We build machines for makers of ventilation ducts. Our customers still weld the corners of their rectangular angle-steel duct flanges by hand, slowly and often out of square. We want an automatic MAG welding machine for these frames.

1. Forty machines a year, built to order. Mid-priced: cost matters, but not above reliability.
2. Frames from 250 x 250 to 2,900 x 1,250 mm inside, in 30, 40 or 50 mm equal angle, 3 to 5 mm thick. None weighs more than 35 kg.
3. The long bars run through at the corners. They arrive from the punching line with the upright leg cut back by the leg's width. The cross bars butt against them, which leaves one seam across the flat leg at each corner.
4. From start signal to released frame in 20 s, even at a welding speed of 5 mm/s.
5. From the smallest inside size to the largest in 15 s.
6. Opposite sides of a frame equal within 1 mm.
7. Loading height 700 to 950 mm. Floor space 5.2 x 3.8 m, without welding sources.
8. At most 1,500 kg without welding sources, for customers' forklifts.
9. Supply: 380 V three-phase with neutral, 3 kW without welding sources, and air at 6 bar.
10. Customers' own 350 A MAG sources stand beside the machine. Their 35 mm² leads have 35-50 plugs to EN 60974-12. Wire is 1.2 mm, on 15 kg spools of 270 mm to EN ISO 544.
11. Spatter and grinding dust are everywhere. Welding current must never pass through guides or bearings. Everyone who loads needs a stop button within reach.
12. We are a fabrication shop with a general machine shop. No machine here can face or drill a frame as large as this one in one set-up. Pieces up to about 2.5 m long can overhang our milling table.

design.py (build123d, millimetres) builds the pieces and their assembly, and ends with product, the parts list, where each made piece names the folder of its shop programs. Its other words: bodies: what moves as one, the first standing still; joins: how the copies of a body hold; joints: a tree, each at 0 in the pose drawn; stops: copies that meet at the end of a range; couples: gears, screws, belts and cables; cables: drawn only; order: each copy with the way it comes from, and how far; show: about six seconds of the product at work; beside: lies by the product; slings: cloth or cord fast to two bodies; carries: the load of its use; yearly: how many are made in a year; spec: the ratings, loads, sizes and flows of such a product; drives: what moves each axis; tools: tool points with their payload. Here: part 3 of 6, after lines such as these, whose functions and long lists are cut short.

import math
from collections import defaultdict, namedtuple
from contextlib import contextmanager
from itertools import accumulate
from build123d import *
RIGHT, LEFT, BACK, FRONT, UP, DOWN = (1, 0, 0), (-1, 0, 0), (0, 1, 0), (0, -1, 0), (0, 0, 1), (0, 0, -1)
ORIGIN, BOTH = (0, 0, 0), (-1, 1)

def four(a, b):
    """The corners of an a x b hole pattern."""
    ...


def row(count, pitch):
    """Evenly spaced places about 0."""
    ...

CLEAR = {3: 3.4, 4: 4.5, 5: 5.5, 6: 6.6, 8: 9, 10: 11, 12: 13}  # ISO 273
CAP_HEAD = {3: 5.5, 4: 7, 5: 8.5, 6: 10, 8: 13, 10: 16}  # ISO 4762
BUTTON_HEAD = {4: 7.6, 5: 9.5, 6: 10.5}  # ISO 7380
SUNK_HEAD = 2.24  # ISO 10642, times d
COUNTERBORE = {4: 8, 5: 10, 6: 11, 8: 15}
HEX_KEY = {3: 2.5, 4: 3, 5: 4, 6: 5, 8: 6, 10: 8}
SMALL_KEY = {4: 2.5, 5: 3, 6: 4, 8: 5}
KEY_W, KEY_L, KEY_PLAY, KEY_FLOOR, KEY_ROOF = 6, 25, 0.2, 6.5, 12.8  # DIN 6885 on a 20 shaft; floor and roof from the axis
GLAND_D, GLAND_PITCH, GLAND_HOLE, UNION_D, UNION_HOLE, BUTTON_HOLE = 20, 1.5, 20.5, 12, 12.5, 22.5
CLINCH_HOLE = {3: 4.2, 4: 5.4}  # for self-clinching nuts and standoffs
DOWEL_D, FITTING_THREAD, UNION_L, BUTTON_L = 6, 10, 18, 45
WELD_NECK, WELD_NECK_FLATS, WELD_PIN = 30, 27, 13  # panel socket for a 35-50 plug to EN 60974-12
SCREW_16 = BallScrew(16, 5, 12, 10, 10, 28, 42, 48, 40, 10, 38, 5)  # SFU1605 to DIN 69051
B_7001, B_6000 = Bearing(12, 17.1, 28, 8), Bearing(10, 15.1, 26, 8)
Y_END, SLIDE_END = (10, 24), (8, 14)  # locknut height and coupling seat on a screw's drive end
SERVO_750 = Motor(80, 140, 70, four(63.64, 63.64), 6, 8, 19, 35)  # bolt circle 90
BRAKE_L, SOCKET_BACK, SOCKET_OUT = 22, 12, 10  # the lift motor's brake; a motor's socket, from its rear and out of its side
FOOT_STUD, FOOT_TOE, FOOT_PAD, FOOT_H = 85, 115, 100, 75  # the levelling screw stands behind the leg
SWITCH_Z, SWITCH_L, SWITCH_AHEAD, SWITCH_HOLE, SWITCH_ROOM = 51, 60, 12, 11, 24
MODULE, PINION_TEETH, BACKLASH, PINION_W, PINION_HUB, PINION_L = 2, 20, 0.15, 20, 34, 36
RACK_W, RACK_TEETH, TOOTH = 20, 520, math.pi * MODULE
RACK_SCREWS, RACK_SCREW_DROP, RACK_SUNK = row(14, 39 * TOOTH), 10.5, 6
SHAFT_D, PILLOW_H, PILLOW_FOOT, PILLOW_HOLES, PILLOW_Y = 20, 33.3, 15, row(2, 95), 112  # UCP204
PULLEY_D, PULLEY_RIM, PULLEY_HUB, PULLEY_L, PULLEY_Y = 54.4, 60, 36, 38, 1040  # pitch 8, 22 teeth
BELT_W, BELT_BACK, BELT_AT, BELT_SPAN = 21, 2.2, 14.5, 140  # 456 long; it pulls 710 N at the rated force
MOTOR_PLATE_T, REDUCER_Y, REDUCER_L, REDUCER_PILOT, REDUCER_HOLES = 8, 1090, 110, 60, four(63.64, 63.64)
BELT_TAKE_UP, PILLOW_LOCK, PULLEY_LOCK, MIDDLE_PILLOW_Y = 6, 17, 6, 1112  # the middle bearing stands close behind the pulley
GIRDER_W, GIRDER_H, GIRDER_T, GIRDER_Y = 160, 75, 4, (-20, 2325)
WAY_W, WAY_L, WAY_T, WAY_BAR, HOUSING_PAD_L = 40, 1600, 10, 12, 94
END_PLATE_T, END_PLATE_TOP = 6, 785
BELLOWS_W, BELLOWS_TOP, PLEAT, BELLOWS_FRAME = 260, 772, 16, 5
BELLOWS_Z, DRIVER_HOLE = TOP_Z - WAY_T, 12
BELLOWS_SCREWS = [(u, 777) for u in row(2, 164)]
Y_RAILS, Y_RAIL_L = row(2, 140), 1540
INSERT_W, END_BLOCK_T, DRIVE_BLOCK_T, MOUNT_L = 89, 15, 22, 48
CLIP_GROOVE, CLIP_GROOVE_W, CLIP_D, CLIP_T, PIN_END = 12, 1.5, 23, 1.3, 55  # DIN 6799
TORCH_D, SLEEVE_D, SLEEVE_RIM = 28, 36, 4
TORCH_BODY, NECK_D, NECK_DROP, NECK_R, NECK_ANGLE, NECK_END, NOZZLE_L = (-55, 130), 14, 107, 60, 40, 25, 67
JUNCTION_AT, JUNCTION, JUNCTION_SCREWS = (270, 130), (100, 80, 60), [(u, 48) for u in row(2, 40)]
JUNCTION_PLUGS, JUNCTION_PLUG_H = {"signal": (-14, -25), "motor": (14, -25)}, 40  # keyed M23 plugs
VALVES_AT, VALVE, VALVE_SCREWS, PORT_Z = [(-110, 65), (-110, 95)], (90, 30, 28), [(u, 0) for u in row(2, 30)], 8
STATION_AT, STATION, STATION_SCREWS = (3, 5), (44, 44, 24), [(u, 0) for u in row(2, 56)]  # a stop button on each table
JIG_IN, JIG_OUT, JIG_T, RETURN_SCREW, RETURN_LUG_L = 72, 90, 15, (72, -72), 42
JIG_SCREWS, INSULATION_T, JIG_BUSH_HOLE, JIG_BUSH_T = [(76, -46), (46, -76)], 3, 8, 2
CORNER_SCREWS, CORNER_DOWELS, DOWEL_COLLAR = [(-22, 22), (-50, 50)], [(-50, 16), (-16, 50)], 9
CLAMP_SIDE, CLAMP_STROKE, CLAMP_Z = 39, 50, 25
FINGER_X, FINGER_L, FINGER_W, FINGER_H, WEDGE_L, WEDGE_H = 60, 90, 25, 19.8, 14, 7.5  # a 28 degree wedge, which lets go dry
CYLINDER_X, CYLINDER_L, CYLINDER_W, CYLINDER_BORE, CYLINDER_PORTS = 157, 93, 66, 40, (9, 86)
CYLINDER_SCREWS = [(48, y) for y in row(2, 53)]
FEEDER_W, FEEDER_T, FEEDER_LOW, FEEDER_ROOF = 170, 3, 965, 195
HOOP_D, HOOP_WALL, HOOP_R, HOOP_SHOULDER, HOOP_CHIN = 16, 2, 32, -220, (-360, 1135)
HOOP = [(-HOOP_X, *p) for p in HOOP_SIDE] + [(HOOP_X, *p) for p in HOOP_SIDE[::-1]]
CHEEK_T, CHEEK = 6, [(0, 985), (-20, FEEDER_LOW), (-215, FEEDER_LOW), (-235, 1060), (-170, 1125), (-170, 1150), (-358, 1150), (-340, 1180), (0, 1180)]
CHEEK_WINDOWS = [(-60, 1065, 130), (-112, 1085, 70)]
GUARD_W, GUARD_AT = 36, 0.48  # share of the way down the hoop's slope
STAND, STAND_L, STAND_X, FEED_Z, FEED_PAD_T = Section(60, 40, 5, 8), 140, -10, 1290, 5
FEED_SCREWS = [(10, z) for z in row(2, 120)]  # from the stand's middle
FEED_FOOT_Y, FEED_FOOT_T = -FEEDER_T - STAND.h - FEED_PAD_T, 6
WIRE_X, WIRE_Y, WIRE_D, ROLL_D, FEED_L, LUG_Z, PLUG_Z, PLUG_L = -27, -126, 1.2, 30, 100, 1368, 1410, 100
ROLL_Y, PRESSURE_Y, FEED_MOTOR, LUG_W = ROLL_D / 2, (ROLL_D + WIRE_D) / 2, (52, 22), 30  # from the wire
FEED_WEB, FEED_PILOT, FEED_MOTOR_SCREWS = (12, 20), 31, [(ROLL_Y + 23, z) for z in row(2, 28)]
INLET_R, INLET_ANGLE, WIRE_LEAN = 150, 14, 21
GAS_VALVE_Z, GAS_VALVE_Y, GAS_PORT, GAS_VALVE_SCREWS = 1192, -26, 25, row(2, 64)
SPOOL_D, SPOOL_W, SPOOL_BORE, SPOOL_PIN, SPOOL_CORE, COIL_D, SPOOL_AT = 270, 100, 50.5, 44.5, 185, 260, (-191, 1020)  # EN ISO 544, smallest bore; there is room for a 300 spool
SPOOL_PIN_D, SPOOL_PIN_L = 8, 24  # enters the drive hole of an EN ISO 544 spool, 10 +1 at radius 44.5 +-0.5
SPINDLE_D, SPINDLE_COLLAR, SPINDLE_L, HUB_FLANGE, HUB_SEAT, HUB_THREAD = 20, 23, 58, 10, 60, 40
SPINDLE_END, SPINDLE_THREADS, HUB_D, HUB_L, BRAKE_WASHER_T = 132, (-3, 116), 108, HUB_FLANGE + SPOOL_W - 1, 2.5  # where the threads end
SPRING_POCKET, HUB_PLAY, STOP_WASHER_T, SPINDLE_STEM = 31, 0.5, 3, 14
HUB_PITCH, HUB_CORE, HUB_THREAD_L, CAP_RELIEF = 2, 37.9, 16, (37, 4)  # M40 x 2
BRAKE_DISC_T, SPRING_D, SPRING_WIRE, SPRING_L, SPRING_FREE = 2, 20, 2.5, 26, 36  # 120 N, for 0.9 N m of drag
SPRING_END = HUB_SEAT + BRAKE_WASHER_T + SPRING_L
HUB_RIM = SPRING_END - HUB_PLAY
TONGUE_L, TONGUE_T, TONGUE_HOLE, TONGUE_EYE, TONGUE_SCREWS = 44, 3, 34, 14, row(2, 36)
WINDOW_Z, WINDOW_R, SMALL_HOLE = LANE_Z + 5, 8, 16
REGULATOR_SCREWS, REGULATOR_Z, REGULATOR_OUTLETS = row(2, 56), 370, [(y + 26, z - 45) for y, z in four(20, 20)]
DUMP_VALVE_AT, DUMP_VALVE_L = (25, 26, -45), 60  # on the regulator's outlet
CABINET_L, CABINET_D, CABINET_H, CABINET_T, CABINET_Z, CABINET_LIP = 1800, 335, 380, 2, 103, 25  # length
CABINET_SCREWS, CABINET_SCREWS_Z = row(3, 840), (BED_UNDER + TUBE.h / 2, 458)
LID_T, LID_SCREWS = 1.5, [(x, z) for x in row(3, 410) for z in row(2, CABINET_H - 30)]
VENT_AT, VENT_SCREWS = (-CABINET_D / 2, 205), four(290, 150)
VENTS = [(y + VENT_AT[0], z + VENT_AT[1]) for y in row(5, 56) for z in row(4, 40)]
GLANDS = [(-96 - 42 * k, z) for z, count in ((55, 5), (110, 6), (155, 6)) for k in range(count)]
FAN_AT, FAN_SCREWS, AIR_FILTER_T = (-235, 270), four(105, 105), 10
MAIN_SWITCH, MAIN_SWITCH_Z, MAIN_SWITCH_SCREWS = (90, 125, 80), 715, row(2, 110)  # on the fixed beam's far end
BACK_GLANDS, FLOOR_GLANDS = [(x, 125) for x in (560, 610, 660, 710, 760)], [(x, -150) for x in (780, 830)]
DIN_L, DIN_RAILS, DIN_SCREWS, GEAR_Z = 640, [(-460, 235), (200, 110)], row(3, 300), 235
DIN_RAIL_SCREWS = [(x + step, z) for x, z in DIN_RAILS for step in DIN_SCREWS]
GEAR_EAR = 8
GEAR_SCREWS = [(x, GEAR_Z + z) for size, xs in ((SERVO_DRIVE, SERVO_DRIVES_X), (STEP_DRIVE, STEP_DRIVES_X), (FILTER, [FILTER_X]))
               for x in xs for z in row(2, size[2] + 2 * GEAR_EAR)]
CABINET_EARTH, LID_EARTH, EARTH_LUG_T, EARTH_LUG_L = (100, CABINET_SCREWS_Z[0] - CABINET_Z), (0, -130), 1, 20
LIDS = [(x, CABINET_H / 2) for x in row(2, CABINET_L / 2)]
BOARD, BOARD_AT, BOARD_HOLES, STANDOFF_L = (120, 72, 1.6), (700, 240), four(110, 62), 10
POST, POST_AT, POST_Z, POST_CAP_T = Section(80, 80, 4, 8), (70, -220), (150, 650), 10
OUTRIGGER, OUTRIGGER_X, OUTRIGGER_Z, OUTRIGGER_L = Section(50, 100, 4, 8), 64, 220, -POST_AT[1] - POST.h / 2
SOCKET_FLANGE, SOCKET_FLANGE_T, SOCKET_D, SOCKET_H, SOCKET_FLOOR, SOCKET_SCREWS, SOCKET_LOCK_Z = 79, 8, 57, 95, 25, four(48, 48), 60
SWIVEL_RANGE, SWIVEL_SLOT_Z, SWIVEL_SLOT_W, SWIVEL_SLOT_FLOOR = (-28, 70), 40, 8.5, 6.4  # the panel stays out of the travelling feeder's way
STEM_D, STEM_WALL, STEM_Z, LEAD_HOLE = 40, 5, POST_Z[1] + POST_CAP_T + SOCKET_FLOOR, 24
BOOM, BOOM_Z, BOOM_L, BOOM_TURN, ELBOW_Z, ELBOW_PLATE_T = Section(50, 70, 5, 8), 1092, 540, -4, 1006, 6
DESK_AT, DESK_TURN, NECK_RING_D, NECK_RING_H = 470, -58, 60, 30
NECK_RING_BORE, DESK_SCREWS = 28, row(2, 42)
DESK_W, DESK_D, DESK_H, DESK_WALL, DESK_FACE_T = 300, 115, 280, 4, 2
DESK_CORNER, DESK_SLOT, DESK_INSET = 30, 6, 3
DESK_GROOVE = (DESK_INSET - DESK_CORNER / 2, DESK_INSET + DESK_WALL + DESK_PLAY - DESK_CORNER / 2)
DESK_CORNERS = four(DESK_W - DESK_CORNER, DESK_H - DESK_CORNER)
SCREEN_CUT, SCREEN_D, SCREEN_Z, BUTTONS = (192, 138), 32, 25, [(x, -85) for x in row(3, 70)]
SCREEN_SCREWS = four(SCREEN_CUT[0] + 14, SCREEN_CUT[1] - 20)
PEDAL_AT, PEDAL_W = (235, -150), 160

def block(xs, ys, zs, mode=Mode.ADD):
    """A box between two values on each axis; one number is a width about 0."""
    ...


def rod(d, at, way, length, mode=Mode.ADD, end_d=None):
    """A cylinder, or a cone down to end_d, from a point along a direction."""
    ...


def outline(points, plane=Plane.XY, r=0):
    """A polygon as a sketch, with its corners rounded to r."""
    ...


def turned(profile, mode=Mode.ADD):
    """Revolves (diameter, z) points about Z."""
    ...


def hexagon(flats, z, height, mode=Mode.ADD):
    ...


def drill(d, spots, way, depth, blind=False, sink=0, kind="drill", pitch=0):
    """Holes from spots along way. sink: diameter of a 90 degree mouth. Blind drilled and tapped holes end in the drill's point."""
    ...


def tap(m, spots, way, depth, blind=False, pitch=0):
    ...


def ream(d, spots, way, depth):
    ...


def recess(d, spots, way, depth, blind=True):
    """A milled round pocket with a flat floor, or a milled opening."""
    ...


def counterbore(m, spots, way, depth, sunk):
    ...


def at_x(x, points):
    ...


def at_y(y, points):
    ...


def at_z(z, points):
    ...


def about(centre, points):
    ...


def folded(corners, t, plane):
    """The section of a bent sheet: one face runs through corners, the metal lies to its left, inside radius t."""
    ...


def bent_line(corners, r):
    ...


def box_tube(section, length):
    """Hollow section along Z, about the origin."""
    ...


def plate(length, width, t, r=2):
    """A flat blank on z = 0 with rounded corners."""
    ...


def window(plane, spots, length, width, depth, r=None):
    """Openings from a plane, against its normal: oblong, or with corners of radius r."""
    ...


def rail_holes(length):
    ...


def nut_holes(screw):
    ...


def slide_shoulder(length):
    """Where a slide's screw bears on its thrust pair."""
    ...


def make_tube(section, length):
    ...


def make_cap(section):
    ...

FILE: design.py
def make_feeder_hoop():
    path = bent_line(HOOP, HOOP_R)
    with BuildPart() as part:
        with BuildSketch(Plane(HOOP[0], z_dir=UP)):
            Circle(HOOP_D / 2)
            Circle(HOOP_D / 2 - HOOP_WALL, mode=Mode.SUBTRACT)
        sweep(path=path)
    return part.part


def make_feeder_cheek():
    """Carries the spool's spindle, and ties the hoop's chin back to the tray."""
    with BuildPart() as part:
        extrude(outline(CHEEK, Plane.YZ, 8), CHEEK_T, dir=RIGHT)
        for y, z, height in CHEEK_WINDOWS:
            window(Plane.YZ.offset(CHEEK_T), [(y, z)], 24, height, CHEEK_T)
        drill(CLEAR[12], at_x(0, [SPOOL_AT]), RIGHT, CHEEK_T)
    return part.part


def make_feeder_guard():
    with BuildPart() as part:
        plate(FEEDER_W - 6, GUARD_W, FEEDER_T)
    return part.part


def make_rating_plate():
    with BuildPart() as part:
        plate(FEEDER_W - 16, GUARD_W - 4, 1)
    return part.part


def make_feed_stand():
    with BuildPart() as part:
        box_tube(STAND, STAND_L)
        tap(5, at_y(-STAND.h / 2, FEED_SCREWS), BACK, STAND.wall)
    return part.part


def make_feed_pad():
    """Insulates the live feed plate from the frame."""
    with BuildPart() as part:
        block(STAND.w + 6, (0, FEED_PAD_T), STAND_L + 6)
        drill(CLEAR[5], at_y(0, FEED_SCREWS), BACK, FEED_PAD_T)
    return part.part


def make_spool_spindle():
    """z = 0 on the cheek: an M12 stud, the brake collar, the journal, the spring's stem and an M10 end.
    At full drag the stop washer seats on the stem's shoulder, so the nut can't lock the spool; backed off by 4 it leaves 60% of the drag."""
    journal, step, shoulder = SPINDLE_D - 0.2, SPINDLE_COLLAR + SPINDLE_L, SPINDLE_COLLAR + BRAKE_DISC_T + SPRING_END
    with BuildPart() as part:
        turned([(0, -23), (10, -23), (12, -22), (12, 0), (44, 0), (44, SPINDLE_COLLAR), (journal, SPINDLE_COLLAR), (journal, step - 1),
                (journal - 2, step), (SPINDLE_STEM, step), (SPINDLE_STEM, shoulder), (10, shoulder), (10, SPINDLE_END - 1), (8, SPINDLE_END), (0, SPINDLE_END)])
    return part.part


def make_brake_disc():
    with BuildPart() as part:
        rod(44, ORIGIN, UP, BRAKE_DISC_T)
        drill(SPINDLE_D + 0.5, [ORIGIN], UP, BRAKE_DISC_T)
    return part.part


def make_spool_hub():
    """The brake spring lies in its pocket."""
    barrel, end, rim = SPOOL_BORE - 0.5, HUB_L, HUB_RIM
    with BuildPart() as part:
        turned([(SPINDLE_D, 0), (HUB_D, 0), (HUB_D, HUB_FLANGE), (barrel, HUB_FLANGE), (barrel, end - 1), (barrel - 2, end),
                (HUB_THREAD, end), (HUB_THREAD, end - HUB_THREAD_L), (HUB_CORE, end - HUB_THREAD_L), (HUB_CORE, rim), (SPRING_POCKET, rim),
                (SPRING_POCKET, HUB_SEAT), (SPINDLE_D, HUB_SEAT)])
        ream(SPOOL_PIN_D, [(SPOOL_PIN, 0, 0)], UP, HUB_FLANGE)
    return part.part


def make_hub_cap():
    """Screws into the hub and holds the spool against its flange; the brake nut is reached through it."""
    relief, width = CAP_RELIEF
    with BuildPart() as part:
        turned([(28, -14), (HUB_THREAD - 2, -14), (HUB_THREAD, -13), (HUB_THREAD, -width), (relief, -width), (relief, 0),
                (74, 0), (74, 10), (70, 12), (28, 12)])
    return part.part


def make_brake_spring():
    with BuildPart() as part:
        turned([(SPRING_D - 2 * SPRING_WIRE, 0), (SPRING_D, 0), (SPRING_D, SPRING_L), (SPRING_D - 2 * SPRING_WIRE, SPRING_L)])
    return part.part


# ================================================================ cabinet
def make_cabinet_shell():
    front = -CABINET_D
    corners = [(front, CABINET_LIP), (front, 0), (0, 0), (0, CABINET_H - CABINET_T)]
    with BuildPart() as part:
        extrude(folded(corners, CABINET_T, Plane.YZ), CABINET_L / 2 - CABINET_T, both=True)
        drill(CLEAR[6], [(x, 0, z - CABINET_Z) for x in CABINET_SCREWS for z in CABINET_SCREWS_Z], FRONT, CABINET_T)
        drill(GLAND_HOLE, at_y(0, BACK_GLANDS), FRONT, CABINET_T)
        drill(GLAND_HOLE, at_z(0, FLOOR_GLANDS), UP, CABINET_T)
        drill(CLEAR[6], at_y(0, [CABINET_EARTH]), FRONT, CABINET_T)
        drill(CLINCH_HOLE[4], at_y(0, GEAR_SCREWS + DIN_RAIL_SCREWS), FRONT, CABINET_T)
        drill(CLINCH_HOLE[3], at_y(0, about(BOARD_AT, BOARD_HOLES)), FRONT, CABINET_T)
        drill(CLINCH_HOLE[4], [spot for lid in LIDS for spot in at_y(front, about(lid, LID_SCREWS[::2]))], BACK, CABINET_T)
    return part.part


def make_cabinet_roof():
    front = -CABINET_D
    with BuildPart() as part:
        section = folded([(0, CABINET_H), (front, CABINET_H), (front, CABINET_H - CABINET_LIP)], CABINET_T, Plane.YZ)
        extrude(section, CABINET_L / 2 - CABINET_T, both=True)
        drill(CLINCH_HOLE[4], [spot for lid in LIDS for spot in at_y(front, about(lid, LID_SCREWS[1::2]))], BACK, CABINET_T)
    return part.part


def cabinet_end():
    block((0, CABINET_T), (-CABINET_D, 0), (0, CABINET_H))


def make_vent_end():
    with BuildPart() as part:
        cabinet_end()
        fillet(part.edges().filter_by(Axis.X), 2 * CABINET_T)
        window(Plane.YZ.offset(CABINET_T), VENTS, 44, 10, CABINET_T)
        drill(CLEAR[4], at_x(0, about(VENT_AT, VENT_SCREWS)), RIGHT, CABINET_T)
    return part.part


def make_gland_end():
    with BuildPart() as part:
        cabinet_end()
        fillet(part.edges().filter_by(Axis.X), 2 * CABINET_T)
        drill(GLAND_HOLE, at_x(0, GLANDS), RIGHT, CABINET_T)
        drill(CLEAR[4], at_x(0, about(FAN_AT, FAN_SCREWS)), RIGHT, CABINET_T)
        window(Plane.YZ.offset(CABINET_T), about(FAN_AT, [(0, z) for z in row(8, 11)]), 86, 7, CABINET_T)
    return part.part


def make_cabinet_lid():
    with BuildPart() as part:
        plate(CABINET_L / 2 - 2, CABINET_H - 4, LID_T, 3)
        drill(CLEAR[5], at_z(LID_T, [*LID_SCREWS, LID_EARTH]), DOWN, LID_T)
    return part.part


def make_relay_board():
    """Four relays that close the welding sources' start contacts."""
    with BuildPart() as part:
        block(BOARD[0], BOARD[1], (0, BOARD[2]))
        drill(3.2, at_z(0, BOARD_HOLES), UP, BOARD[2])
    return part.part


# ================================================================ operator panel
def make_outrigger():
    return make_tube(OUTRIGGER, OUTRIGGER_L)


def make_panel_post():
    return make_tube(POST, POST_Z[1] - POST_Z[0])


def make_post_cap():
    with BuildPart() as part:
        plate(POST.w, POST.h, POST_CAP_T, POST.r)
        drill(LEAD_HOLE, [ORIGIN], UP, POST_CAP_T)
        tap(6, at_z(POST_CAP_T, SOCKET_SCREWS), DOWN, POST_CAP_T)
    return part.part


def make_swivel_socket():
    bore = STEM_D + 0.2  # on drawn tube
    with BuildPart() as part:
        turned([(LEAD_HOLE, 0), (SOCKET_FLANGE, 0), (SOCKET_FLANGE, SOCKET_FLANGE_T), (SOCKET_D, SOCKET_FLANGE_T), (SOCKET_D, SOCKET_H - 20),
                (bore + 6, SOCKET_H), (bore + 2, SOCKET_H), (bore, SOCKET_H - 1), (bore, SOCKET_FLOOR), (LEAD_HOLE, SOCKET_FLOOR)])
        drill(CLEAR[6], at_z(0, SOCKET_SCREWS), UP, SOCKET_FLANGE_T)
        tap(8, [(0, SOCKET_D / 2, z) for z in (SOCKET_LOCK_Z, SWIVEL_SLOT_Z)], FRONT, 10)
    return part.part


def make_panel_stem():
    """A screw in the socket runs in its cross slot: that ends the swing and keeps the arm in."""
    with BuildPart() as part:
        with BuildSketch():
            Circle(STEM_D / 2)
            Circle(STEM_D / 2 - STEM_WALL, mode=Mode.SUBTRACT)
        extrude(amount=ELBOW_Z - ELBOW_PLATE_T - STEM_Z)
        block((SWIVEL_SLOT_FLOOR, STEM_D), STEM_D, [SWIVEL_SLOT_Z - SOCKET_FLOOR + z for z in row(2, SWIVEL_SLOT_W)], Mode.SUBTRACT)
    return part.part


def make_elbow_plate():
    with BuildPart() as part:
        plate(BOOM.w, BOOM.h, ELBOW_PLATE_T, BOOM.r)
        drill(LEAD_HOLE, [ORIGIN], UP, ELBOW_PLATE_T)
    return part.part


def mitred_boom_tube(length):
    """From a 45 degree mitre through the origin, long on +y, down to z = -length."""
    box_tube(BOOM, 2 * length)
    split(bisect_by=Plane(ORIGIN, z_dir=(0, -1, 1)), keep=Keep.BOTTOM)


def make_elbow():
    with BuildPart() as part:
        mitred_boom_tube(BOOM_Z - ELBOW_Z)
    return part.part


def make_boom():
    with BuildPart() as part:
        mitred_boom_tube(BOOM_L)
        drill(LEAD_HOLE, [(0, BOOM.h / 2, -DESK_AT)], FRONT, BOOM.wall)
        tap(5, [(0, BOOM.h / 2, z - DESK_AT) for z in DESK_SCREWS], FRONT, BOOM.wall)
    return part.part


def make_boom_cap():
    return make_cap(BOOM)


def make_neck_ring():
    with BuildPart() as part:
        turned([(NECK_RING_BORE, 0), (NECK_RING_D - 8, 0), (NECK_RING_D, 8), (NECK_RING_D, NECK_RING_H), (NECK_RING_BORE, NECK_RING_H)])
        drill(CLEAR[5], [(0, y, NECK_RING_H) for y in DESK_SCREWS], DOWN, NECK_RING_H)
    return part.part

def make_desk_corner():
    """A corner bar of the panel box, its outer corner at -x -y; two slots take the walls."""
    half = DESK_CORNER / 2
    with BuildPart() as part:
        block(DESK_CORNER, DESK_CORNER, DESK_D)
        block((half - DESK_SLOT, half), DESK_GROOVE, DESK_D, Mode.SUBTRACT)
        block(DESK_GROOVE, (half - DESK_SLOT, half), DESK_D, Mode.SUBTRACT)
        for s in BOTH:
            tap(4, [(0, 0, s * DESK_D / 2)], (0, 0, -s), 14, blind=True)
    return part.part


def make_desk_wall(span):
    with BuildPart() as part:
        block(span - 2 * (DESK_CORNER - DESK_SLOT), DESK_D, (0, DESK_WALL))
    return part.part


def make_desk_side():
    return make_desk_wall(DESK_H)


def make_desk_roof():
    return make_desk_wall(DESK_W)


def make_desk_floor():
    turn = math.radians(DESK_TURN)
    with BuildPart() as part:
        add(make_desk_wall(DESK_W))
        drill(LEAD_HOLE, [ORIGIN], UP, DESK_WALL)
        drill(CLEAR[5], [(r * math.sin(turn), r * math.cos(turn), 0) for r in DESK_SCREWS], UP, DESK_WALL)
    return part.part


def make_desk_back():
    with BuildPart() as part:
        plate(DESK_W, DESK_H, DESK_FACE_T, 3)
        drill(CLEAR[4], at_z(0, DESK_CORNERS), UP, DESK_FACE_T)
    return part.part


def make_desk_front():
    with BuildPart() as part:
        add(make_desk_back())
        window(Plane.XY.offset(DESK_FACE_T), [(0, SCREEN_Z)], *SCREEN_CUT, DESK_FACE_T, 1)
        drill(BUTTON_HOLE, at_z(0, BUTTONS), UP, DESK_FACE_T)
        drill(CLEAR[4], at_z(0, about((0, SCREEN_Z), SCREEN_SCREWS)), UP, DESK_FACE_T)
    return part.part


# ================================================================ bought: fasteners
def make_cap_screw(m, length):
    with BuildPart() as part:
        turned([(0, -length), (m, -length), (m, 0), (CAP_HEAD[m], 0), (CAP_HEAD[m], m), (0, m)])
        hexagon(HEX_KEY[m], 0.45 * m, m, Mode.SUBTRACT)
    return part.part


def make_button_screw(m, length):
    head = BUTTON_HEAD[m]
    with BuildPart() as part:
        turned([(0, -length), (m, -length), (m, 0), (head, 0), (head, 0.1 * m), (0.8 * head, 0.35 * m), (0.9 * m, 0.55 * m), (0, 0.55 * m)])
        hexagon(SMALL_KEY[m], 0.2 * m, m, Mode.SUBTRACT)
    return part.part


def make_sunk_screw(m, length):
    with BuildPart() as part:
        turned([(0, -length), (m, -length), (m, (1 - SUNK_HEAD) * m / 2), (SUNK_HEAD * m, 0), (0, 0)])
        hexagon(SMALL_KEY[m], -0.44 * m, m, Mode.SUBTRACT)
    return part.part


def make_set_screw(m, length):
    with BuildPart() as part:
        turned([(0, -length), (m - 1.2, -length), (m, 0.6 - length), (m, 0), (0, 0)])
        hexagon(m / 2, -0.45 * m, m, Mode.SUBTRACT)
    return part.part


def make_dowel(d, length):
    with BuildPart() as part:
        rod(d, ORIGIN, UP, length)
        chamfer(part.edges().filter_by(GeomType.CIRCLE), d / 10)
    return part.part


def make_nut(m, flats, height, collar=0):
    with BuildPart() as part:
        hexagon(flats, 0, height)
        if collar:
            rod(flats - 1, (0, 0, height), UP, collar)
        rod(m, ORIGIN, UP, height + collar, Mode.SUBTRACT)
    return part.part


def make_ring(bore, outside, height):
    with BuildPart() as part:
        turned([(bore, 0), (outside, 0), (outside, height), (bore, height)])
    return part.part


def make_clinch_nut():
    with BuildPart() as part:
        turned([(4, -0.9), (CLINCH_HOLE[4], -0.9), (CLINCH_HOLE[4], 0), (7.9, 0), (7.9, 2), (4, 2)])
    return part.part


def make_e_clip():
    with BuildPart() as part:
        add(make_ring(CLIP_GROOVE, CLIP_D, CLIP_T))
        block((0, CLIP_D), 0.85 * CLIP_GROOVE, (0, CLIP_T), Mode.SUBTRACT)
    return part.part


def make_key():
    with BuildPart() as part:
        with BuildSketch(Plane.YZ.offset(KEY_FLOOR)):
            SlotOverall(KEY_L, KEY_W, rotation=90)
        extrude(amount=KEY_W)
    return part.part


def make_levelling_foot():
    with BuildPart() as part:
        turned([(0, 0), (FOOT_PAD, 0), (FOOT_PAD, 5), (50, 7), (20, 7), (20, FOOT_H - 12), (0, FOOT_H - 12)])
        hexagon(13, FOOT_H - 12, 12)
    return part.part


def make_buffer(d, length, m):
    with BuildPart() as part:
        turned([(0, -2 * m), (m, -2 * m), (m, 0), (d, 0), (d, length - 1), (d - 2, length), (0, length)])
    return part.part


# ================================================================ bought: guides and drives
def rail_section(guide, play=0):
    half, h, waist = guide.w / 2 + play, guide.h, 0.12 * guide.w
    side = [(half, 0), (half, 0.35 * h), (half - waist, 0.5 * h), (half - waist, 0.65 * h), (half, 0.8 * h), (half, h + play)]
    return outline(side + [(-x, z) for x, z in side[::-1]], Plane.XZ)


def make_rail(guide, length):
    with BuildPart() as part:
        extrude(rail_section(guide), length / 2, both=True)
        counterbore(guide.screw, [(0, y, guide.h) for y in rail_holes(length)], DOWN, guide.h, guide.sunk)
    return part.part


def make_guide_block(guide):
    with BuildPart() as part:
        block(guide.block_w, 0.7 * guide.block_l, (guide.skirt, guide.height))
        block(min(guide.block_w - 1, 2.1 * guide.w), guide.block_l, (guide.skirt, guide.height - 1))  # end caps with wipers
        extrude(rail_section(guide, 0.04), guide.block_l, both=True, mode=Mode.SUBTRACT)
        recess(guide.tap, at_z(guide.height, guide.holes), DOWN, guide.tap_depth)
    return part.part


def make_rack():
    """Along X, its pitch line at z = 0, its back on y = 0. Its M6 holes leave 0.8 each way round the M5 screws, to set the mesh."""
    slope, half = math.tan(math.radians(20)), RACK_TEETH * TOOTH / 2
    tip, root = TOOTH / 4 - MODULE * slope, TOOTH / 4 + 1.25 * MODULE * slope
    tooth = [(-root, -1.25 * MODULE), (-tip, MODULE), (tip, MODULE), (root, -1.25 * MODULE)]
    teeth = [(middle + x, z) for middle in row(RACK_TEETH, TOOTH) for x, z in tooth]
    with BuildPart() as part:
        ends = [(half, -1.25 * MODULE), (half, MODULE - RACK_W), (-half, MODULE - RACK_W), (-half, -1.25 * MODULE)]
        extrude(Face(Wire.make_polygon(at_y(0, teeth + ends))), RACK_W, dir=BACK)
        counterbore(6, [(x, RACK_W, -RACK_SCREW_DROP) for x in RACK_SCREWS], FRONT, RACK_W, RACK_SUNK)
    return part.part


def make_pillow_block():
    """UCP204, its bore along Z, its foot toward +x."""
    with BuildPart() as part:
        Cylinder(32, 25)
        block((0, PILLOW_H), 60, 25)
        block((PILLOW_H - PILLOW_FOOT, PILLOW_H), 127, 38)
        Cylinder(15.05, 40, mode=Mode.SUBTRACT)
        window(Plane.YZ.offset(PILLOW_H), [(y, 0) for y in PILLOW_HOLES], 18, 13, PILLOW_FOOT)
    return part.part


def make_pillow_ring():
    with BuildPart() as part:
        turned([(SHAFT_D, -12.7), (30, -12.7), (30, 21), (SHAFT_D, 21)])
        recess(5, [(-15, 0, PILLOW_LOCK)], RIGHT, 7)
    return part.part


def make_pulley(flanged):
    # Drawn over the tips of its teeth
    with BuildPart() as part:
        rod(PULLEY_HUB, ORIGIN, UP, PULLEY_L)
        rod(PULLEY_D, (0, 0, PULLEY_L), DOWN, PULLEY_L - BELT_AT + 2.5)
        for z in (BELT_AT - 2.5, PULLEY_L - 1.5) if flanged else ():
            rod(PULLEY_RIM, (0, 0, z), UP, 1.5)
        rod(SHAFT_D, ORIGIN, UP, PULLEY_L, Mode.SUBTRACT)
        block((0, KEY_ROOF), KEY_W, (0, PULLEY_L), Mode.SUBTRACT)
        recess(5, [(0, PULLEY_HUB / 2, PULLEY_LOCK)], FRONT, 10)
    return part.part


def make_belt():
    with BuildPart() as part:
        with BuildSketch():
            SlotCenterToCenter(BELT_SPAN, PULLEY_D + 2 * BELT_BACK)
            SlotCenterToCenter(BELT_SPAN, PULLEY_D, mode=Mode.SUBTRACT)
        extrude(amount=BELT_W)
    return part.part


def make_reducer_case():
    """Its output face at z = 0, the motor's at REDUCER_L."""
    size = SERVO_750.flange
    with BuildPart() as part:
        rod(size - 1, ORIGIN, UP, REDUCER_L)
        block(size, size, (0, 16))
        block(size, size, (REDUCER_L - 40, REDUCER_L))
        rod(REDUCER_PILOT, ORIGIN, DOWN, 3)
        turned([(0, -3), (SHAFT_D + 0.1, -3), (SHAFT_D + 0.1, 19.9), (50.1, 19.9), (50.1, 60.1), (34.1, 60.1), (34.1, REDUCER_L - 4),
                (SERVO_750.pilot, REDUCER_L - 4), (SERVO_750.pilot, REDUCER_L), (0, REDUCER_L)], Mode.SUBTRACT)
        recess(6, at_z(0, REDUCER_HOLES), UP, 14)
        recess(6, at_z(REDUCER_L, SERVO_750.holes), DOWN, 14)
    return part.part


def make_reducer_output():
    tip = PULLEY_Y - REDUCER_Y
    with BuildPart() as part:
        turned([(0, tip), (SHAFT_D - 1, tip), (SHAFT_D, tip + 0.5), (SHAFT_D, 20), (50, 20), (50, 60), (0, 60)])
        window(Plane.YZ.offset(SHAFT_D / 2), [(0, tip + PULLEY_L / 2)], KEY_W, KEY_L + KEY_PLAY, SHAFT_D / 2 - KEY_FLOOR)
    return part.part


def make_reducer_input():
    """The sun gear's hub, which clamps the motor shaft."""
    with BuildPart() as part:
        rod(34, (0, 0, 60.5), UP, REDUCER_L - 66)
        rod(SERVO_750.shaft, (0, 0, REDUCER_L), DOWN, SERVO_750.shaft_l + 1, Mode.SUBTRACT)
    return part.part


def make_stator(motor, extra=0):
    """Flange at z = 0, shaft toward +z; the encoder, and the brake in the extra length, are under the rear cap. Its socket faces +y."""
    size, length = motor.flange, motor.length + extra
    with BuildPart() as part:
        with BuildSketch():
            RectangleRounded(size, size, 4)
        extrude(amount=-length)
        with BuildSketch(Plane.XY.offset(-motor.flange_t)):
            with Locations(*four(size, size)):
                RectangleRounded(relief := size - 2 * motor.holes[-1][0] + COUNTERBORE[motor.screw] + 1, relief, 4)
        extrude(amount=-length, mode=Mode.SUBTRACT)
        with BuildSketch(Plane.XY.offset(-14), Plane.XY.offset(22 - motor.length)):  # seams of the end shields
            Rectangle(size + 2, size + 2)
            Rectangle(size - 1.6, size - 1.6, mode=Mode.SUBTRACT)
        extrude(amount=1, mode=Mode.SUBTRACT)
        rod(motor.pilot - 0.04, ORIGIN, UP, 2)
        rod(16, (0, size / 2 - 1, SOCKET_BACK - length), BACK, SOCKET_OUT + 1)
        rod(motor.shaft + 0.1, (0, 0, 2), DOWN, 20, Mode.SUBTRACT)
        rod(size / 2 + 0.6, (0, 0, -14.9), DOWN, motor.length - 39.8, Mode.SUBTRACT)
        drill(CLEAR[motor.screw], at_z(0, motor.holes), DOWN, motor.flange_t)
    return part.part


def make_rotor(motor):
    with BuildPart() as part:
        turned([(0, motor.shaft_l), (motor.shaft - 1, motor.shaft_l), (motor.shaft, motor.shaft_l - 0.5), (motor.shaft, -15),
                (motor.flange / 2, -15), (motor.flange / 2, 25 - motor.length), (0, 25 - motor.length)])
    return part.part


def make_ball_screw(screw, length, thrust, tail, locknut, end_l):
    """Threaded from z = 0 to length; the drive end lies below 0. The ball track is left plain."""
    nose = -2 * thrust.width - locknut
    with BuildPart() as part:
        turned([(0, nose - end_l), (screw.end, nose - end_l), (screw.end, nose), (screw.journal, nose), (screw.journal, 0), (screw.d, 0),
                (screw.d, length), (screw.tail, length), (screw.tail, length + tail.width), (screw.tail - 1, length + tail.width + 0.5),
                (0, length + tail.width + 0.5)])
    return part.part


def make_slide_screw(length):
    return make_ball_screw(SCREW_16, slide_shoulder(length) - END_BLOCK_T, B_7001, B_6000, *SLIDE_END)


def make_ball_nut(screw):
    """Its flange bears on z = 0, its body points to +z, its flats face y. Four of its six holes are used."""
    with BuildPart() as part:
        rod(screw.flange_d, ORIGIN, DOWN, screw.flange_t)
        block(screw.flange_d, screw.flats, 2 * screw.flange_t, Mode.INTERSECT)
        rod(screw.nut_d - 0.04, ORIGIN, UP, screw.nut_l - screw.flange_t)
        rod(screw.d + 0.1, (0, 0, -screw.flange_t), UP, screw.nut_l, Mode.SUBTRACT)
        drill(CLEAR[screw.screw], at_z(0, nut_holes(screw) + [(x, 0) for x in row(2, screw.circle)]), DOWN, screw.flange_t)
    return part.part


def make_inner_ring(bearing):
    return make_ring(bearing.bore, bearing.race, bearing.width)


def make_outer_ring(bearing):
    return make_ring(bearing.race + 0.1, bearing.outside, bearing.width)


def make_bearing_nut(screw, bearing, height):
    """Its nose bears on the inner ring only."""
    outside = bearing.outside - 8
    with BuildPart() as part:
        turned([(screw.journal, 0), (bearing.race - 0.4, 0), (bearing.race - 0.4, 1), (outside, 1), (outside, height), (screw.journal, height)])
    return part.part


def make_coupling(screw, motor, d, length, screw_end):
    """A clamping jaw coupling; the screw enters at z = 0."""
    with BuildPart() as part:
        turned([(screw.end, 0), (d, 0), (d, 0.4 * length), (d - 2, 0.4 * length), (d - 2, 0.6 * length), (d, 0.6 * length), (d, length),
                (motor.shaft, length), (motor.shaft, screw_end + 0.8), (screw.end, screw_end + 0.2)])
    return part.part


def make_proximity_switch(d):
    """A barrel with a thread of pitch 1, its tip at z = 0."""
    with BuildPart() as part:
        rod(d, ORIGIN, DOWN, SWITCH_L)
    return part.part


def make_bellows(span, pleats):
    """A pleated hood along Y between two steel end frames. A stiffener in each pleat stands on the top plate, astride the way pads."""
    def hood(y, inset, inner_u, inner_z):
        half = [(inner_u, inner_z), (inner_u, BELLOWS_Z), (BELLOWS_W / 2 - inset, BELLOWS_Z), (BELLOWS_W / 2 - inset, BELLOWS_TOP - inset)]
        return Wire.make_polygon(at_y(y, half + [(-u, z) for u, z in half[::-1]]))

    def cloth(y, inset):
        return hood(y, inset, BELLOWS_W / 2 - inset - 1.5, BELLOWS_TOP - inset - 1.5)

    def frame(y, inset):
        return Face(hood(y, inset, Y_RAILS[1] + WAY_W / 2 + 2, BELLOWS_TOP - PLEAT - 2))

    length = span[1] - span[0]
    fold = (length - 2 * BELLOWS_FRAME) / (2 * pleats)
    depth = math.sqrt(PLEAT ** 2 - fold ** 2)
    with BuildPart() as part:
        for y in (0, length - BELLOWS_FRAME):
            extrude(frame(y, 0), BELLOWS_FRAME, dir=BACK)
            block(BELLOWS_W - 80, (y, y + BELLOWS_FRAME), (BELLOWS_TOP, END_PLATE_TOP))
            drill(CLEAR[5], at_y(y, BELLOWS_SCREWS), BACK, BELLOWS_FRAME)
        extrude([frame(BELLOWS_FRAME + 2 * k * fold - 0.5, 0.5) for k in range(1, pleats)], 1, dir=BACK)
        add(Solid.make_loft([cloth(BELLOWS_FRAME + k * fold, 1 + depth * (k % 2)) for k in range(2 * pleats + 1)], ruled=True))
    return part.part


def chain_line(chain, corners):
    """A chain's centre line and its number of links."""
    path = bent_line(corners, chain.r)
    return path, round(path.length / chain.pitch)


def make_chain(chain, corners, moving):
    """The fixed or the moving length of a cable chain that turns left in XY, with the tongue by which it is screwed on."""
    path, count = chain_line(chain, corners)
    pins = [path @ (k / count) for k in (range(chain.rolls[1], count + 1) if moving else range(chain.rolls[0] + 1))]
    links = [Location((a + b) / 2, math.degrees(math.atan2((b - a).Y, (b - a).X))) for a, b in zip(pins, pins[1:])]
    half, inside, side = chain.h / 2, chain.w / 2 - chain.cheek, chain.tongues[moving]
    tongue = Plane(path @ 1, x_dir=path % 1, z_dir=UP) if moving else Plane(path @ 0, x_dir=-(path % 0), z_dir=UP)
    with BuildPart() as part:
        with BuildSketch(Plane.XY.offset(inside), Plane.XY.offset(-chain.w / 2)):
            if links:
                with Locations(*links):
                    Rectangle(0.75 * chain.pitch, chain.h - 2)
            with Locations(*pins):
                Circle(half - 0.4)
                Circle(chain.h / 7, mode=Mode.SUBTRACT)
        extrude(amount=chain.cheek)
        if links:
            with BuildSketch():
                with Locations(*links):
                    with GridLocations(0, chain.h - 6, 1, 2):
                        Rectangle(0.6 * chain.pitch, 3)
            extrude(amount=inside, both=True)
        with Locations(tongue.location * Pos(TONGUE_L / 2 - 4, side * (half - TONGUE_T / 2))):
            Box(TONGUE_L + 8, TONGUE_T, chain.w - 2)
        for d, across in ((CLEAR[4], TONGUE_SCREWS), (TONGUE_EYE, [0])):
            drill(d, [tongue.from_local_coords((TONGUE_HOLE, side * half, z)) for z in across], tongue.y_dir * -side, TONGUE_T)
    return part.part


# ================================================================ bought: welding and air
def torch_line():
    """Corners of the torch's centre line, from the foot of its barrel to the end of the swan neck, and the way the neck points."""
    way = Vector(DOWN).rotate(Axis.Y, NECK_ANGLE)
    lead = NECK_R * math.tan(math.radians(NECK_ANGLE / 2))
    knee = Vector(0, 0, -NECK_DROP - lead)
    return [Vector(0, 0, TORCH_BODY[0]), knee, knee + way * (lead + NECK_END)], way


def make_torch():
    corners, way = torch_line()
    path = bent_line(corners, NECK_R)
    (low, high), barrel = TORCH_BODY, TORCH_D - 0.04
    with BuildPart() as part:
        with BuildSketch(Plane.XY.offset(low)):
            Circle(NECK_D / 2)
        sweep(path=path)
        turned([(0, low), (18, low), (barrel, low + 20), (barrel, high - 60), (18, high), (0, high)])
        rod(10, corners[-1], way, 8)
    return part.part


def make_gas_diffuser():
    with BuildPart() as part:
        turned([(10, 0), (20, 0), (20, 4), (16, 4), (16, 16), (12, 20), (12, 42), (6, 42), (6, 33), (2, 33), (2, 9), (10, 9)])
        with Locations((0, 0, 26)):
            Cylinder(1, 14, rotation=(90, 0, 0), mode=Mode.SUBTRACT)
    return part.part


def make_contact_tip():
    with BuildPart() as part:
        turned([(1.4, 34), (6, 34), (6, 42), (8, 42), (8, NOZZLE_L - 4), (5, NOZZLE_L + 3), (1.4, NOZZLE_L + 3)])
    return part.part


def make_gas_nozzle():
    with BuildPart() as part:
        turned([(16, 4), (21, 4), (21, NOZZLE_L - 22), (15, NOZZLE_L), (12.5, NOZZLE_L), (17, NOZZLE_L - 22), (17, 16), (16, 16)])
    return part.part


def make_feed_plate():
    """The die-cast plate with its foot and wire guides. The wire runs along Z through the origin."""
    foot, web = FEED_FOOT_Y - WIRE_Y, FEED_WEB
    stand, (inlet, way) = STAND_X - WIRE_X, inlet_line()
    path = bent_line(inlet, INLET_R)
    with BuildPart() as part:
        block([stand + x for x in row(2, STAND.w)], (foot - FEED_FOOT_T, foot), STAND_L)
        block(web, (-34, foot), FEED_L)
        for s in BOTH:
            block((-9, web[0]), (-9, foot), (s * (FEED_L / 2 - 13), s * FEED_L / 2))
            rod(8, (0, 0, s * FEED_L / 2), (0, 0, -s), 30, end_d=4)
        drill(FEED_PILOT + 0.1, [(web[0], ROLL_Y, 0)], RIGHT, web[1] - web[0])
        drill(CLEAR[5], at_x(web[0], FEED_MOTOR_SCREWS), RIGHT, web[1] - web[0])
        rod(2, (0, 0, -FEED_L), UP, 2 * FEED_L, Mode.SUBTRACT)
        rod(10, (0, 0, FEED_L / 2), DOWN, 11, Mode.SUBTRACT)
        drill(9, at_y(foot, about((stand, 0), FEED_SCREWS)), FRONT, FEED_FOOT_T)
        with BuildSketch(Plane.XY.offset(-FEED_L / 2)):  # the inlet guide, a curved tube with a bell mouth
            Circle(6)
            Circle(1, mode=Mode.SUBTRACT)
        sweep(path=path)
        rod(7, inlet[-1], -way, 4, Mode.SUBTRACT, end_d=1.5)
    return part.part


def inlet_line():
    """Corners of the wire's way from the feed plate to the mouth of the inlet guide, and the way the mouth points."""
    way, lead = Vector(DOWN).rotate(Axis.X, INLET_ANGLE), INLET_R * math.tan(math.radians(INLET_ANGLE / 2))
    knee = Vector(0, 0, -FEED_L / 2 - lead - 1)
    return [Vector(0, 0, -FEED_L / 2), knee, knee + way * (lead + 5)], way


def make_feed_motor():
    """Worm gearbox and motor can, as they lie on the feed plate."""
    face, (x, z) = FEED_WEB[1], FEED_MOTOR
    with BuildPart() as part:
        rod(66, (face, ROLL_Y, 0), RIGHT, 42)
        rod(FEED_PILOT, (face, ROLL_Y, 0), LEFT, 3)
        rod(44, (x, -20, z), BACK, 60)
        rod(60, (x, -20, z), FRONT, 82)
        rod(60, (x, -102, z), FRONT, 8, end_d=52)
        rod(20, (x, -110, z), FRONT, 8, end_d=18)
        rod(10.1, (face - 3, ROLL_Y, 0), RIGHT, 8, Mode.SUBTRACT)
        rod(40.2, (face + 3.9, ROLL_Y, 0), RIGHT, 14.2, Mode.SUBTRACT)
        recess(5, at_x(face, FEED_MOTOR_SCREWS), RIGHT, 11)
    return part.part


def make_feed_roll():
    """The grooved roll with its cap, shaft and worm wheel; the groove lies at z = 0."""
    with BuildPart() as part:
        turned([(0, -18), (22, -18), (24, -5), (ROLL_D, -5), (ROLL_D, -0.9), (ROLL_D - 1.8, 0), (ROLL_D, 0.9), (ROLL_D, 5), (10, 5), (10, 24),
                (40, 24), (40, 38), (0, 38)])
    return part.part


def make_pressure_arm():
    """The sprung arm with the pin of its roll and its tension knob, shut."""
    with BuildPart() as part:
        block((-11, -5.1), (-34, -10), (-44, 44))
        rod(10, (-6, -PRESSURE_Y, 0), RIGHT, 18)
        rod(14, (5.1, -PRESSURE_Y, 0), RIGHT, 6.9)
        for z in row(2, 68):
            block((-6, 12), (-34, -18), (z - 10, z + 10))
        rod(8, (0, -34, -34), FRONT, 10)
        rod(20, (0, -44, -34), FRONT, 45, end_d=24)
        with BuildSketch(Plane.XZ.offset(64)):  # the knob's flutes
            with Locations((0, -34)):
                with PolarLocations(12.5, 10):
                    Circle(2)
        extrude(amount=25, mode=Mode.SUBTRACT)
    return part.part


def make_torch_socket():
    """Brass: takes the weld lead and the gas hose from either side, and the torch plug from above."""
    lug, top = LUG_Z - FEED_Z, PLUG_Z - FEED_Z
    with BuildPart() as part:
        rod(18, (0, 0, FEED_L / 2), UP, top - FEED_L / 2)
        block(LUG_W, 26, (lug - 12, lug + 12))
        rod(16, (0, 0, top), UP, 12)
        rod(10, (0, 0, FEED_L / 2), DOWN, 10)
        rod(2, ORIGIN, UP, 2 * top, Mode.SUBTRACT)
    return part.part


def make_torch_plug():
    with BuildPart() as part:
        turned([(16, 0), (38, 0), (38, 22), (30, 26), (28, PLUG_L - 25), (20, PLUG_L), (2, PLUG_L), (2, 13), (16, 13)])
    return part.part


def make_insulating_bush():
    with BuildPart() as part:
        turned([(5.3, 0.5 - FEED_FOOT_T), (8.9, 0.5 - FEED_FOOT_T), (8.9, 0), (15, 0), (15, 3), (5.3, 3)])
    return part.part


def make_ceramic_dowel():
    """Its collar lies in the jig pad, captive between table and jig plate."""
    d, collar = DOWEL_D - 0.02, INSULATION_T - 0.5
    with BuildPart() as part:
        turned([(0, -12), (d - 1, -12), (d, -11), (d, 0), (DOWEL_COLLAR, 0), (DOWEL_COLLAR, collar), (d, collar), (d, 44), (d - 2, 46), (0, 46)])
    return part.part


def make_jig_bush():
    with BuildPart() as part:
        turned([(6.2, -12), (JIG_BUSH_HOLE - 0.1, -12), (JIG_BUSH_HOLE - 0.1, 0), (12, 0), (12, JIG_BUSH_T), (6.2, JIG_BUSH_T)])
    return part.part


def make_spool():
    with BuildPart() as part:
        turned([(SPOOL_BORE, 0), (SPOOL_D, 0), (SPOOL_D, 5), (SPOOL_CORE, 5), (SPOOL_CORE, SPOOL_W - 5), (SPOOL_D, SPOOL_W - 5),
                (SPOOL_D, SPOOL_W), (SPOOL_BORE, SPOOL_W)])
        with BuildSketch():
            with PolarLocations(58, 6, start_angle=30):
                Trapezoid(64, 44, 62, rotation=90)
            with Locations((SPOOL_PIN, 0)):
                Circle(5.5)
        extrude(amount=SPOOL_W, mode=Mode.SUBTRACT)
    return part.part


def make_gas_valve():
    """On its foot at z = 0; ports on both ends of X, the coil on top."""
    with BuildPart() as part:
        plate(76, 22, 2)
        block(30, 22, (2, 34))
        rod(12, (-GAS_PORT, 0, -FEEDER_T - GAS_VALVE_Y), RIGHT, 2 * GAS_PORT)
        rod(28, (0, 0, 34), UP, 34)
        drill(CLEAR[3], [(x, 0, 0) for x in GAS_VALVE_SCREWS], UP, 2)
    return part.part


def make_cylinder():
    """Its rod end at x = 0; switch slots on top."""
    with BuildPart() as part:
        block((0, CYLINDER_L), CYLINDER_W, 2 * CLAMP_Z)
        chamfer(part.edges().filter_by(Axis.X).group_by(Axis.Z)[-1], 1)
        for y in row(2, 20):
            block((0, CYLINDER_L), (y - 2, y + 2), (CLAMP_Z - 4, CLAMP_Z), Mode.SUBTRACT)  # switch slots
        rod(16.1, ORIGIN, RIGHT, 15, Mode.SUBTRACT)
        rod(CYLINDER_BORE, (15, 0, 0), RIGHT, CLAMP_STROKE + 16, Mode.SUBTRACT)
        drill(JIG_BUSH_HOLE, at_z(CLAMP_Z, CYLINDER_SCREWS), DOWN, 2 * CLAMP_Z)
    return part.part


def make_piston():
    shoulder = FINGER_X + FINGER_L - CYLINDER_X
    with BuildPart() as part:
        rod(CYLINDER_BORE - 0.1, (15 + CLAMP_STROKE, 0, 0), RIGHT, 16)
        rod(16, (shoulder, 0, 0), RIGHT, 15 + CLAMP_STROKE - shoulder)
        rod(10, (shoulder, 0, 0), LEFT, 14)
    return part.part


def make_clamp_valve():
    with BuildPart() as part:
        block(VALVE[0], VALVE[1], (0, VALVE[2] - 6))
        for s in BOTH:
            block((s * 22, s * VALVE[0] / 2), VALVE[1] - 6, (0, VALVE[2]))  # a coil at each end: it holds its state
        drill(CLEAR[4], at_z(0, VALVE_SCREWS), UP, VALVE[2])
    return part.part


def make_air_regulator():
    """Filter, regulator and gauge on a bracket; its back at y = 0, its screws at z = 0."""
    with BuildPart() as part:
        block(72, (0, 3), (-40, 10))
        block(50, (3, 50), (-68, -22))
        rod(32, (0, 28, -22), UP, 45)
        rod(38, (0, 28, -68), DOWN, 75)
        rod(40, (0, 50, -45), BACK, 20)
        rod(12, (-25, 26, -45), LEFT, 24)  # plug for the shop's air line
        rod(UNION_D, DUMP_VALVE_AT, LEFT, FITTING_THREAD + 2, Mode.SUBTRACT)
        drill(CLEAR[5], [(x, 0, 0) for x in REGULATOR_SCREWS], BACK, 3)
    return part.part


def make_dump_valve():
    """Its inlet nipple at x = 0, four outlets at its other end; coil on top, silencer below, lock-out knob in front."""
    middle = DUMP_VALVE_L / 2
    with BuildPart() as part:
        block((0, DUMP_VALVE_L), 44, 44)
        rod(UNION_D, ORIGIN, LEFT, FITTING_THREAD)
        block((middle - 14, middle + 14), 24, (22, 58))
        rod(18, (middle, 0, -22), DOWN, 36)
        rod(26, (middle, 22, 0), BACK, 16)
    return part.part


def make_return_lug():
    with BuildPart() as part:
        rod(19, ORIGIN, UP, 3)
        block((0, 22), 14, (0, 3))
        rod(14, (20, 0, 7), RIGHT, RETURN_LUG_L - 20)
        drill(8.4, [ORIGIN], UP, 3)
    return part.part


# ================================================================ bought: electrics
def make_fitting(thread, flats, length, bore):
    """A gland, panel socket or bulkhead union: its shoulder on z = 0, its thread pointing to -z."""
    with BuildPart() as part:
        hexagon(flats, 0, 5)
        turned([(0, -FITTING_THREAD), (thread, -FITTING_THREAD), (thread, 0), (flats - 1, 0), (flats - 1, length - 4), (flats - 6, length), (0, length)])
        rod(bore, (0, 0, length), DOWN, length + FITTING_THREAD, Mode.SUBTRACT)
    return part.part


def make_weld_socket():
    """A brass socket in an insulating body, whose neck has two flats."""
    with BuildPart() as part:
        add(make_fitting(WELD_NECK, 36, 26, WELD_PIN))
        for s in BOTH:
            block((s * WELD_NECK_FLATS / 2, s * WELD_NECK), WELD_NECK, (-FITTING_THREAD, 0), Mode.SUBTRACT)
    return part.part


def make_socket_cap():
    """The socket's insulating back nut, which shrouds the terminal down to the lead."""
    with BuildPart() as part:
        turned([(WELD_NECK, 0), (38, 0), (38, 24), (18, 38), (12.2, 38), (12.2, 34), (WELD_NECK, 22)])
    return part.part


def make_cable_bush(hole):
    # Drawn without the barbed ribs that hold it
    with BuildPart() as part:
        turned([(hole - 3, -6), (hole - 0.6, -6), (hole, -5), (hole, 0), (hole + 3, 0), (hole + 3, 1.5), (hole - 3, 1.5)])
    return part.part


def make_edge_strip(length, width):
    # As it lies round a window; its inner lip is left off
    with BuildPart() as part:
        plate(length + 3, width + 3, 1.5, WINDOW_R + 1.5)
        plate(length, width, -GIRDER_T, WINDOW_R)
        window(Plane.XY.offset(1.5), [(0, 0)], length - 3, width - 3, GIRDER_T + 1.5, WINDOW_R - 1.5)
    return part.part


def make_earth_lug():
    with BuildPart() as part:
        rod(11, ORIGIN, UP, EARTH_LUG_T)
        block((0, 12), 5, (0, EARTH_LUG_T))
        rod(7, (9, 0, 3.6), RIGHT, EARTH_LUG_L - 9)
        drill(5.3, [ORIGIN], UP, EARTH_LUG_T)
    return part.part


def make_junction_box():
    length, width, height = JUNCTION
    with BuildPart() as part:
        plate(length, width, height, 5)
        block(60, (0, width / 2 + 15), (0, 3))
        with BuildSketch(Plane.XY.offset(height - 12)):  # the lid's seam
            Rectangle(length + 2, width + 2)
            RectangleRounded(length - 2, width - 2, 4, mode=Mode.SUBTRACT)
        extrude(amount=1, mode=Mode.SUBTRACT)
        for spot in at_z(height, JUNCTION_PLUGS.values()):
            rod(26, spot, UP, JUNCTION_PLUG_H / 2)
            rod(20, spot, UP, JUNCTION_PLUG_H)
        drill(CLEAR[4], at_z(0, JUNCTION_SCREWS), UP, 3)
    return part.part


def make_din_rail():
    """TS 35 x 7.5 to EN 60715, along X, its back on y = 0."""
    side = [(0, 13.5), (-6.5, 13.5), (-6.5, 17.5), (-7.5, 17.5), (-7.5, 12.5), (-1, 12.5)]
    with BuildPart() as part:
        extrude(outline(side + [(y, -z) for y, z in side[::-1]], Plane.YZ), DIN_L / 2, both=True)
        drill(CLEAR[4], [(x, 0, 0) for x in DIN_SCREWS], FRONT, 1)
    return part.part


def make_din_unit(size):
    """A housing that clips round the top-hat rail, stepped back at its terminals."""
    width, depth, height = size
    with BuildPart() as part:
        block(width, (-0.7 * depth, -4), height)
        block(width, (-depth, -4), 0.65 * height)
        block(width, (-7.5, -6.5), 35, Mode.SUBTRACT)
        block(width, (-7.5, 0), 32, Mode.SUBTRACT)
    return part.part


def make_wall_unit(size):
    """A drive or filter with cooling fins and a screw ear at each end; its back on y = 0."""
    width, depth, height = size
    with BuildPart() as part:
        block(width, (-depth, 0), height)
        block(width, (-2, 0), height + 3.5 * GEAR_EAR)
        with Locations(*[(width / 2, y - depth / 2, 0) for y in row(5, depth / 7)]):
            Box(12, depth / 14, height, mode=Mode.SUBTRACT)
        drill(CLEAR[4], [(0, 0, z) for z in row(2, height + 2 * GEAR_EAR)], FRONT, 2)
    return part.part


def make_fan():
    with BuildPart() as part:
        plate(120, 120, 25, 6)
        turned([(44, 0), (114, 0), (114, 25), (44, 25)], Mode.SUBTRACT)
        with Locations((0, 0, 12)):
            with PolarLocations(39.5, 7):
                Box(38, 20, 1.5, rotation=(40, 0, 0))
        recess(4, at_z(0, FAN_SCREWS), UP, 12)
    return part.part


def make_air_filter(length, width, screws, hole):
    """A mat behind the slats of its frame."""
    with BuildPart() as part:
        plate(length, width, AIR_FILTER_T, 6)
        window(Plane.XY.offset(AIR_FILTER_T), [(0, y) for y in row((width - 30) // 11, 11)], length - 36, 8, AIR_FILTER_T)
        block(length - 30, width - 30, (2, 7))
        drill(hole, at_z(0, screws), UP, AIR_FILTER_T)
    return part.part


def make_main_switch():
    """An enclosed isolator, its back on z = 0; a padlock goes through its handle."""
    width, height, depth = MAIN_SWITCH
    with BuildPart() as part:
        plate(width, height, depth, 6)
        plate(width + 36, 24, 4)
        rod(64, (0, 0, depth), UP, 8)
        block(14, 60, (depth, depth + 32))
        drill(8, [(-7, 18, depth + 20)], RIGHT, 14)
        drill(CLEAR[5], [(x, 0, 0) for x in MAIN_SWITCH_SCREWS], UP, 4)
    return part.part


def make_stop_housing():
    with BuildPart() as part:
        plate(*STATION, 5)
        plate(STATION[0] + 24, 16, 3)
        drill(CLEAR[4], at_z(0, STATION_SCREWS), UP, 3)
    return part.part


def make_stop_mushroom():
    with BuildPart() as part:
        turned([(0, 0), (20, 0), (20, 8), (32, 9), (32, 15), (26, 18), (0, 18)])
    return part.part


def make_button(head_d, head_h):
    """A 22 mm control with its contact block, the panel's face at z = 0."""
    with BuildPart() as part:
        turned([(0, -BUTTON_L), (22, -BUTTON_L), (22, 0), (29, 0), (29, 6), (20, 6), (20, head_h - 10), (head_d, head_h - 9), (head_d, head_h - 3),
                (head_d - 8, head_h), (0, head_h)])
    return part.part


def make_touch_screen():
    with BuildPart() as part:
        plate(SCREEN_CUT[0] + 28, SCREEN_CUT[1] + 14, 9, 4)
        block(SCREEN_CUT[0] - 1, SCREEN_CUT[1] - 1, (-SCREEN_D, 0))
        block(154, 88, (8, 9), Mode.SUBTRACT)
        recess(4, at_z(0, SCREEN_SCREWS), UP, 7)
    return part.part


def make_foot_switch():
    """A pedal under a guard that opens toward -y."""
    with BuildPart() as part:
        extrude(outline([(-75, 0), (75, 0), (75, 70), (40, 100), (-75, 100)], Plane.YZ, 6), PEDAL_W / 2, both=True)
        block(154, (-75, 35), (6, 96), Mode.SUBTRACT)
        extrude(outline([(-65, 6), (35, 6), (35, 45), (-65, 30)], Plane.YZ), 50, both=True)
    return part.part


# ================================================================ putting it together, in the fitter's order
places, bodies = defaultdict(list), defaultdict(list, bed=[])
joins, joints, stops, couples, drives, tools, slings, cables, order = ([] for _ in range(9))
benches = [order]  # the steps of the machine, and of each group that is being built aside
HALF_TURN, GIRDERS = Rot(0, 0, 180), ("Fixed girder", "Travelling girder")


def plain(vector):
    return [round(v, 4) + 0 for v in vector]


def against(way):
    return tuple(-v for v in way)
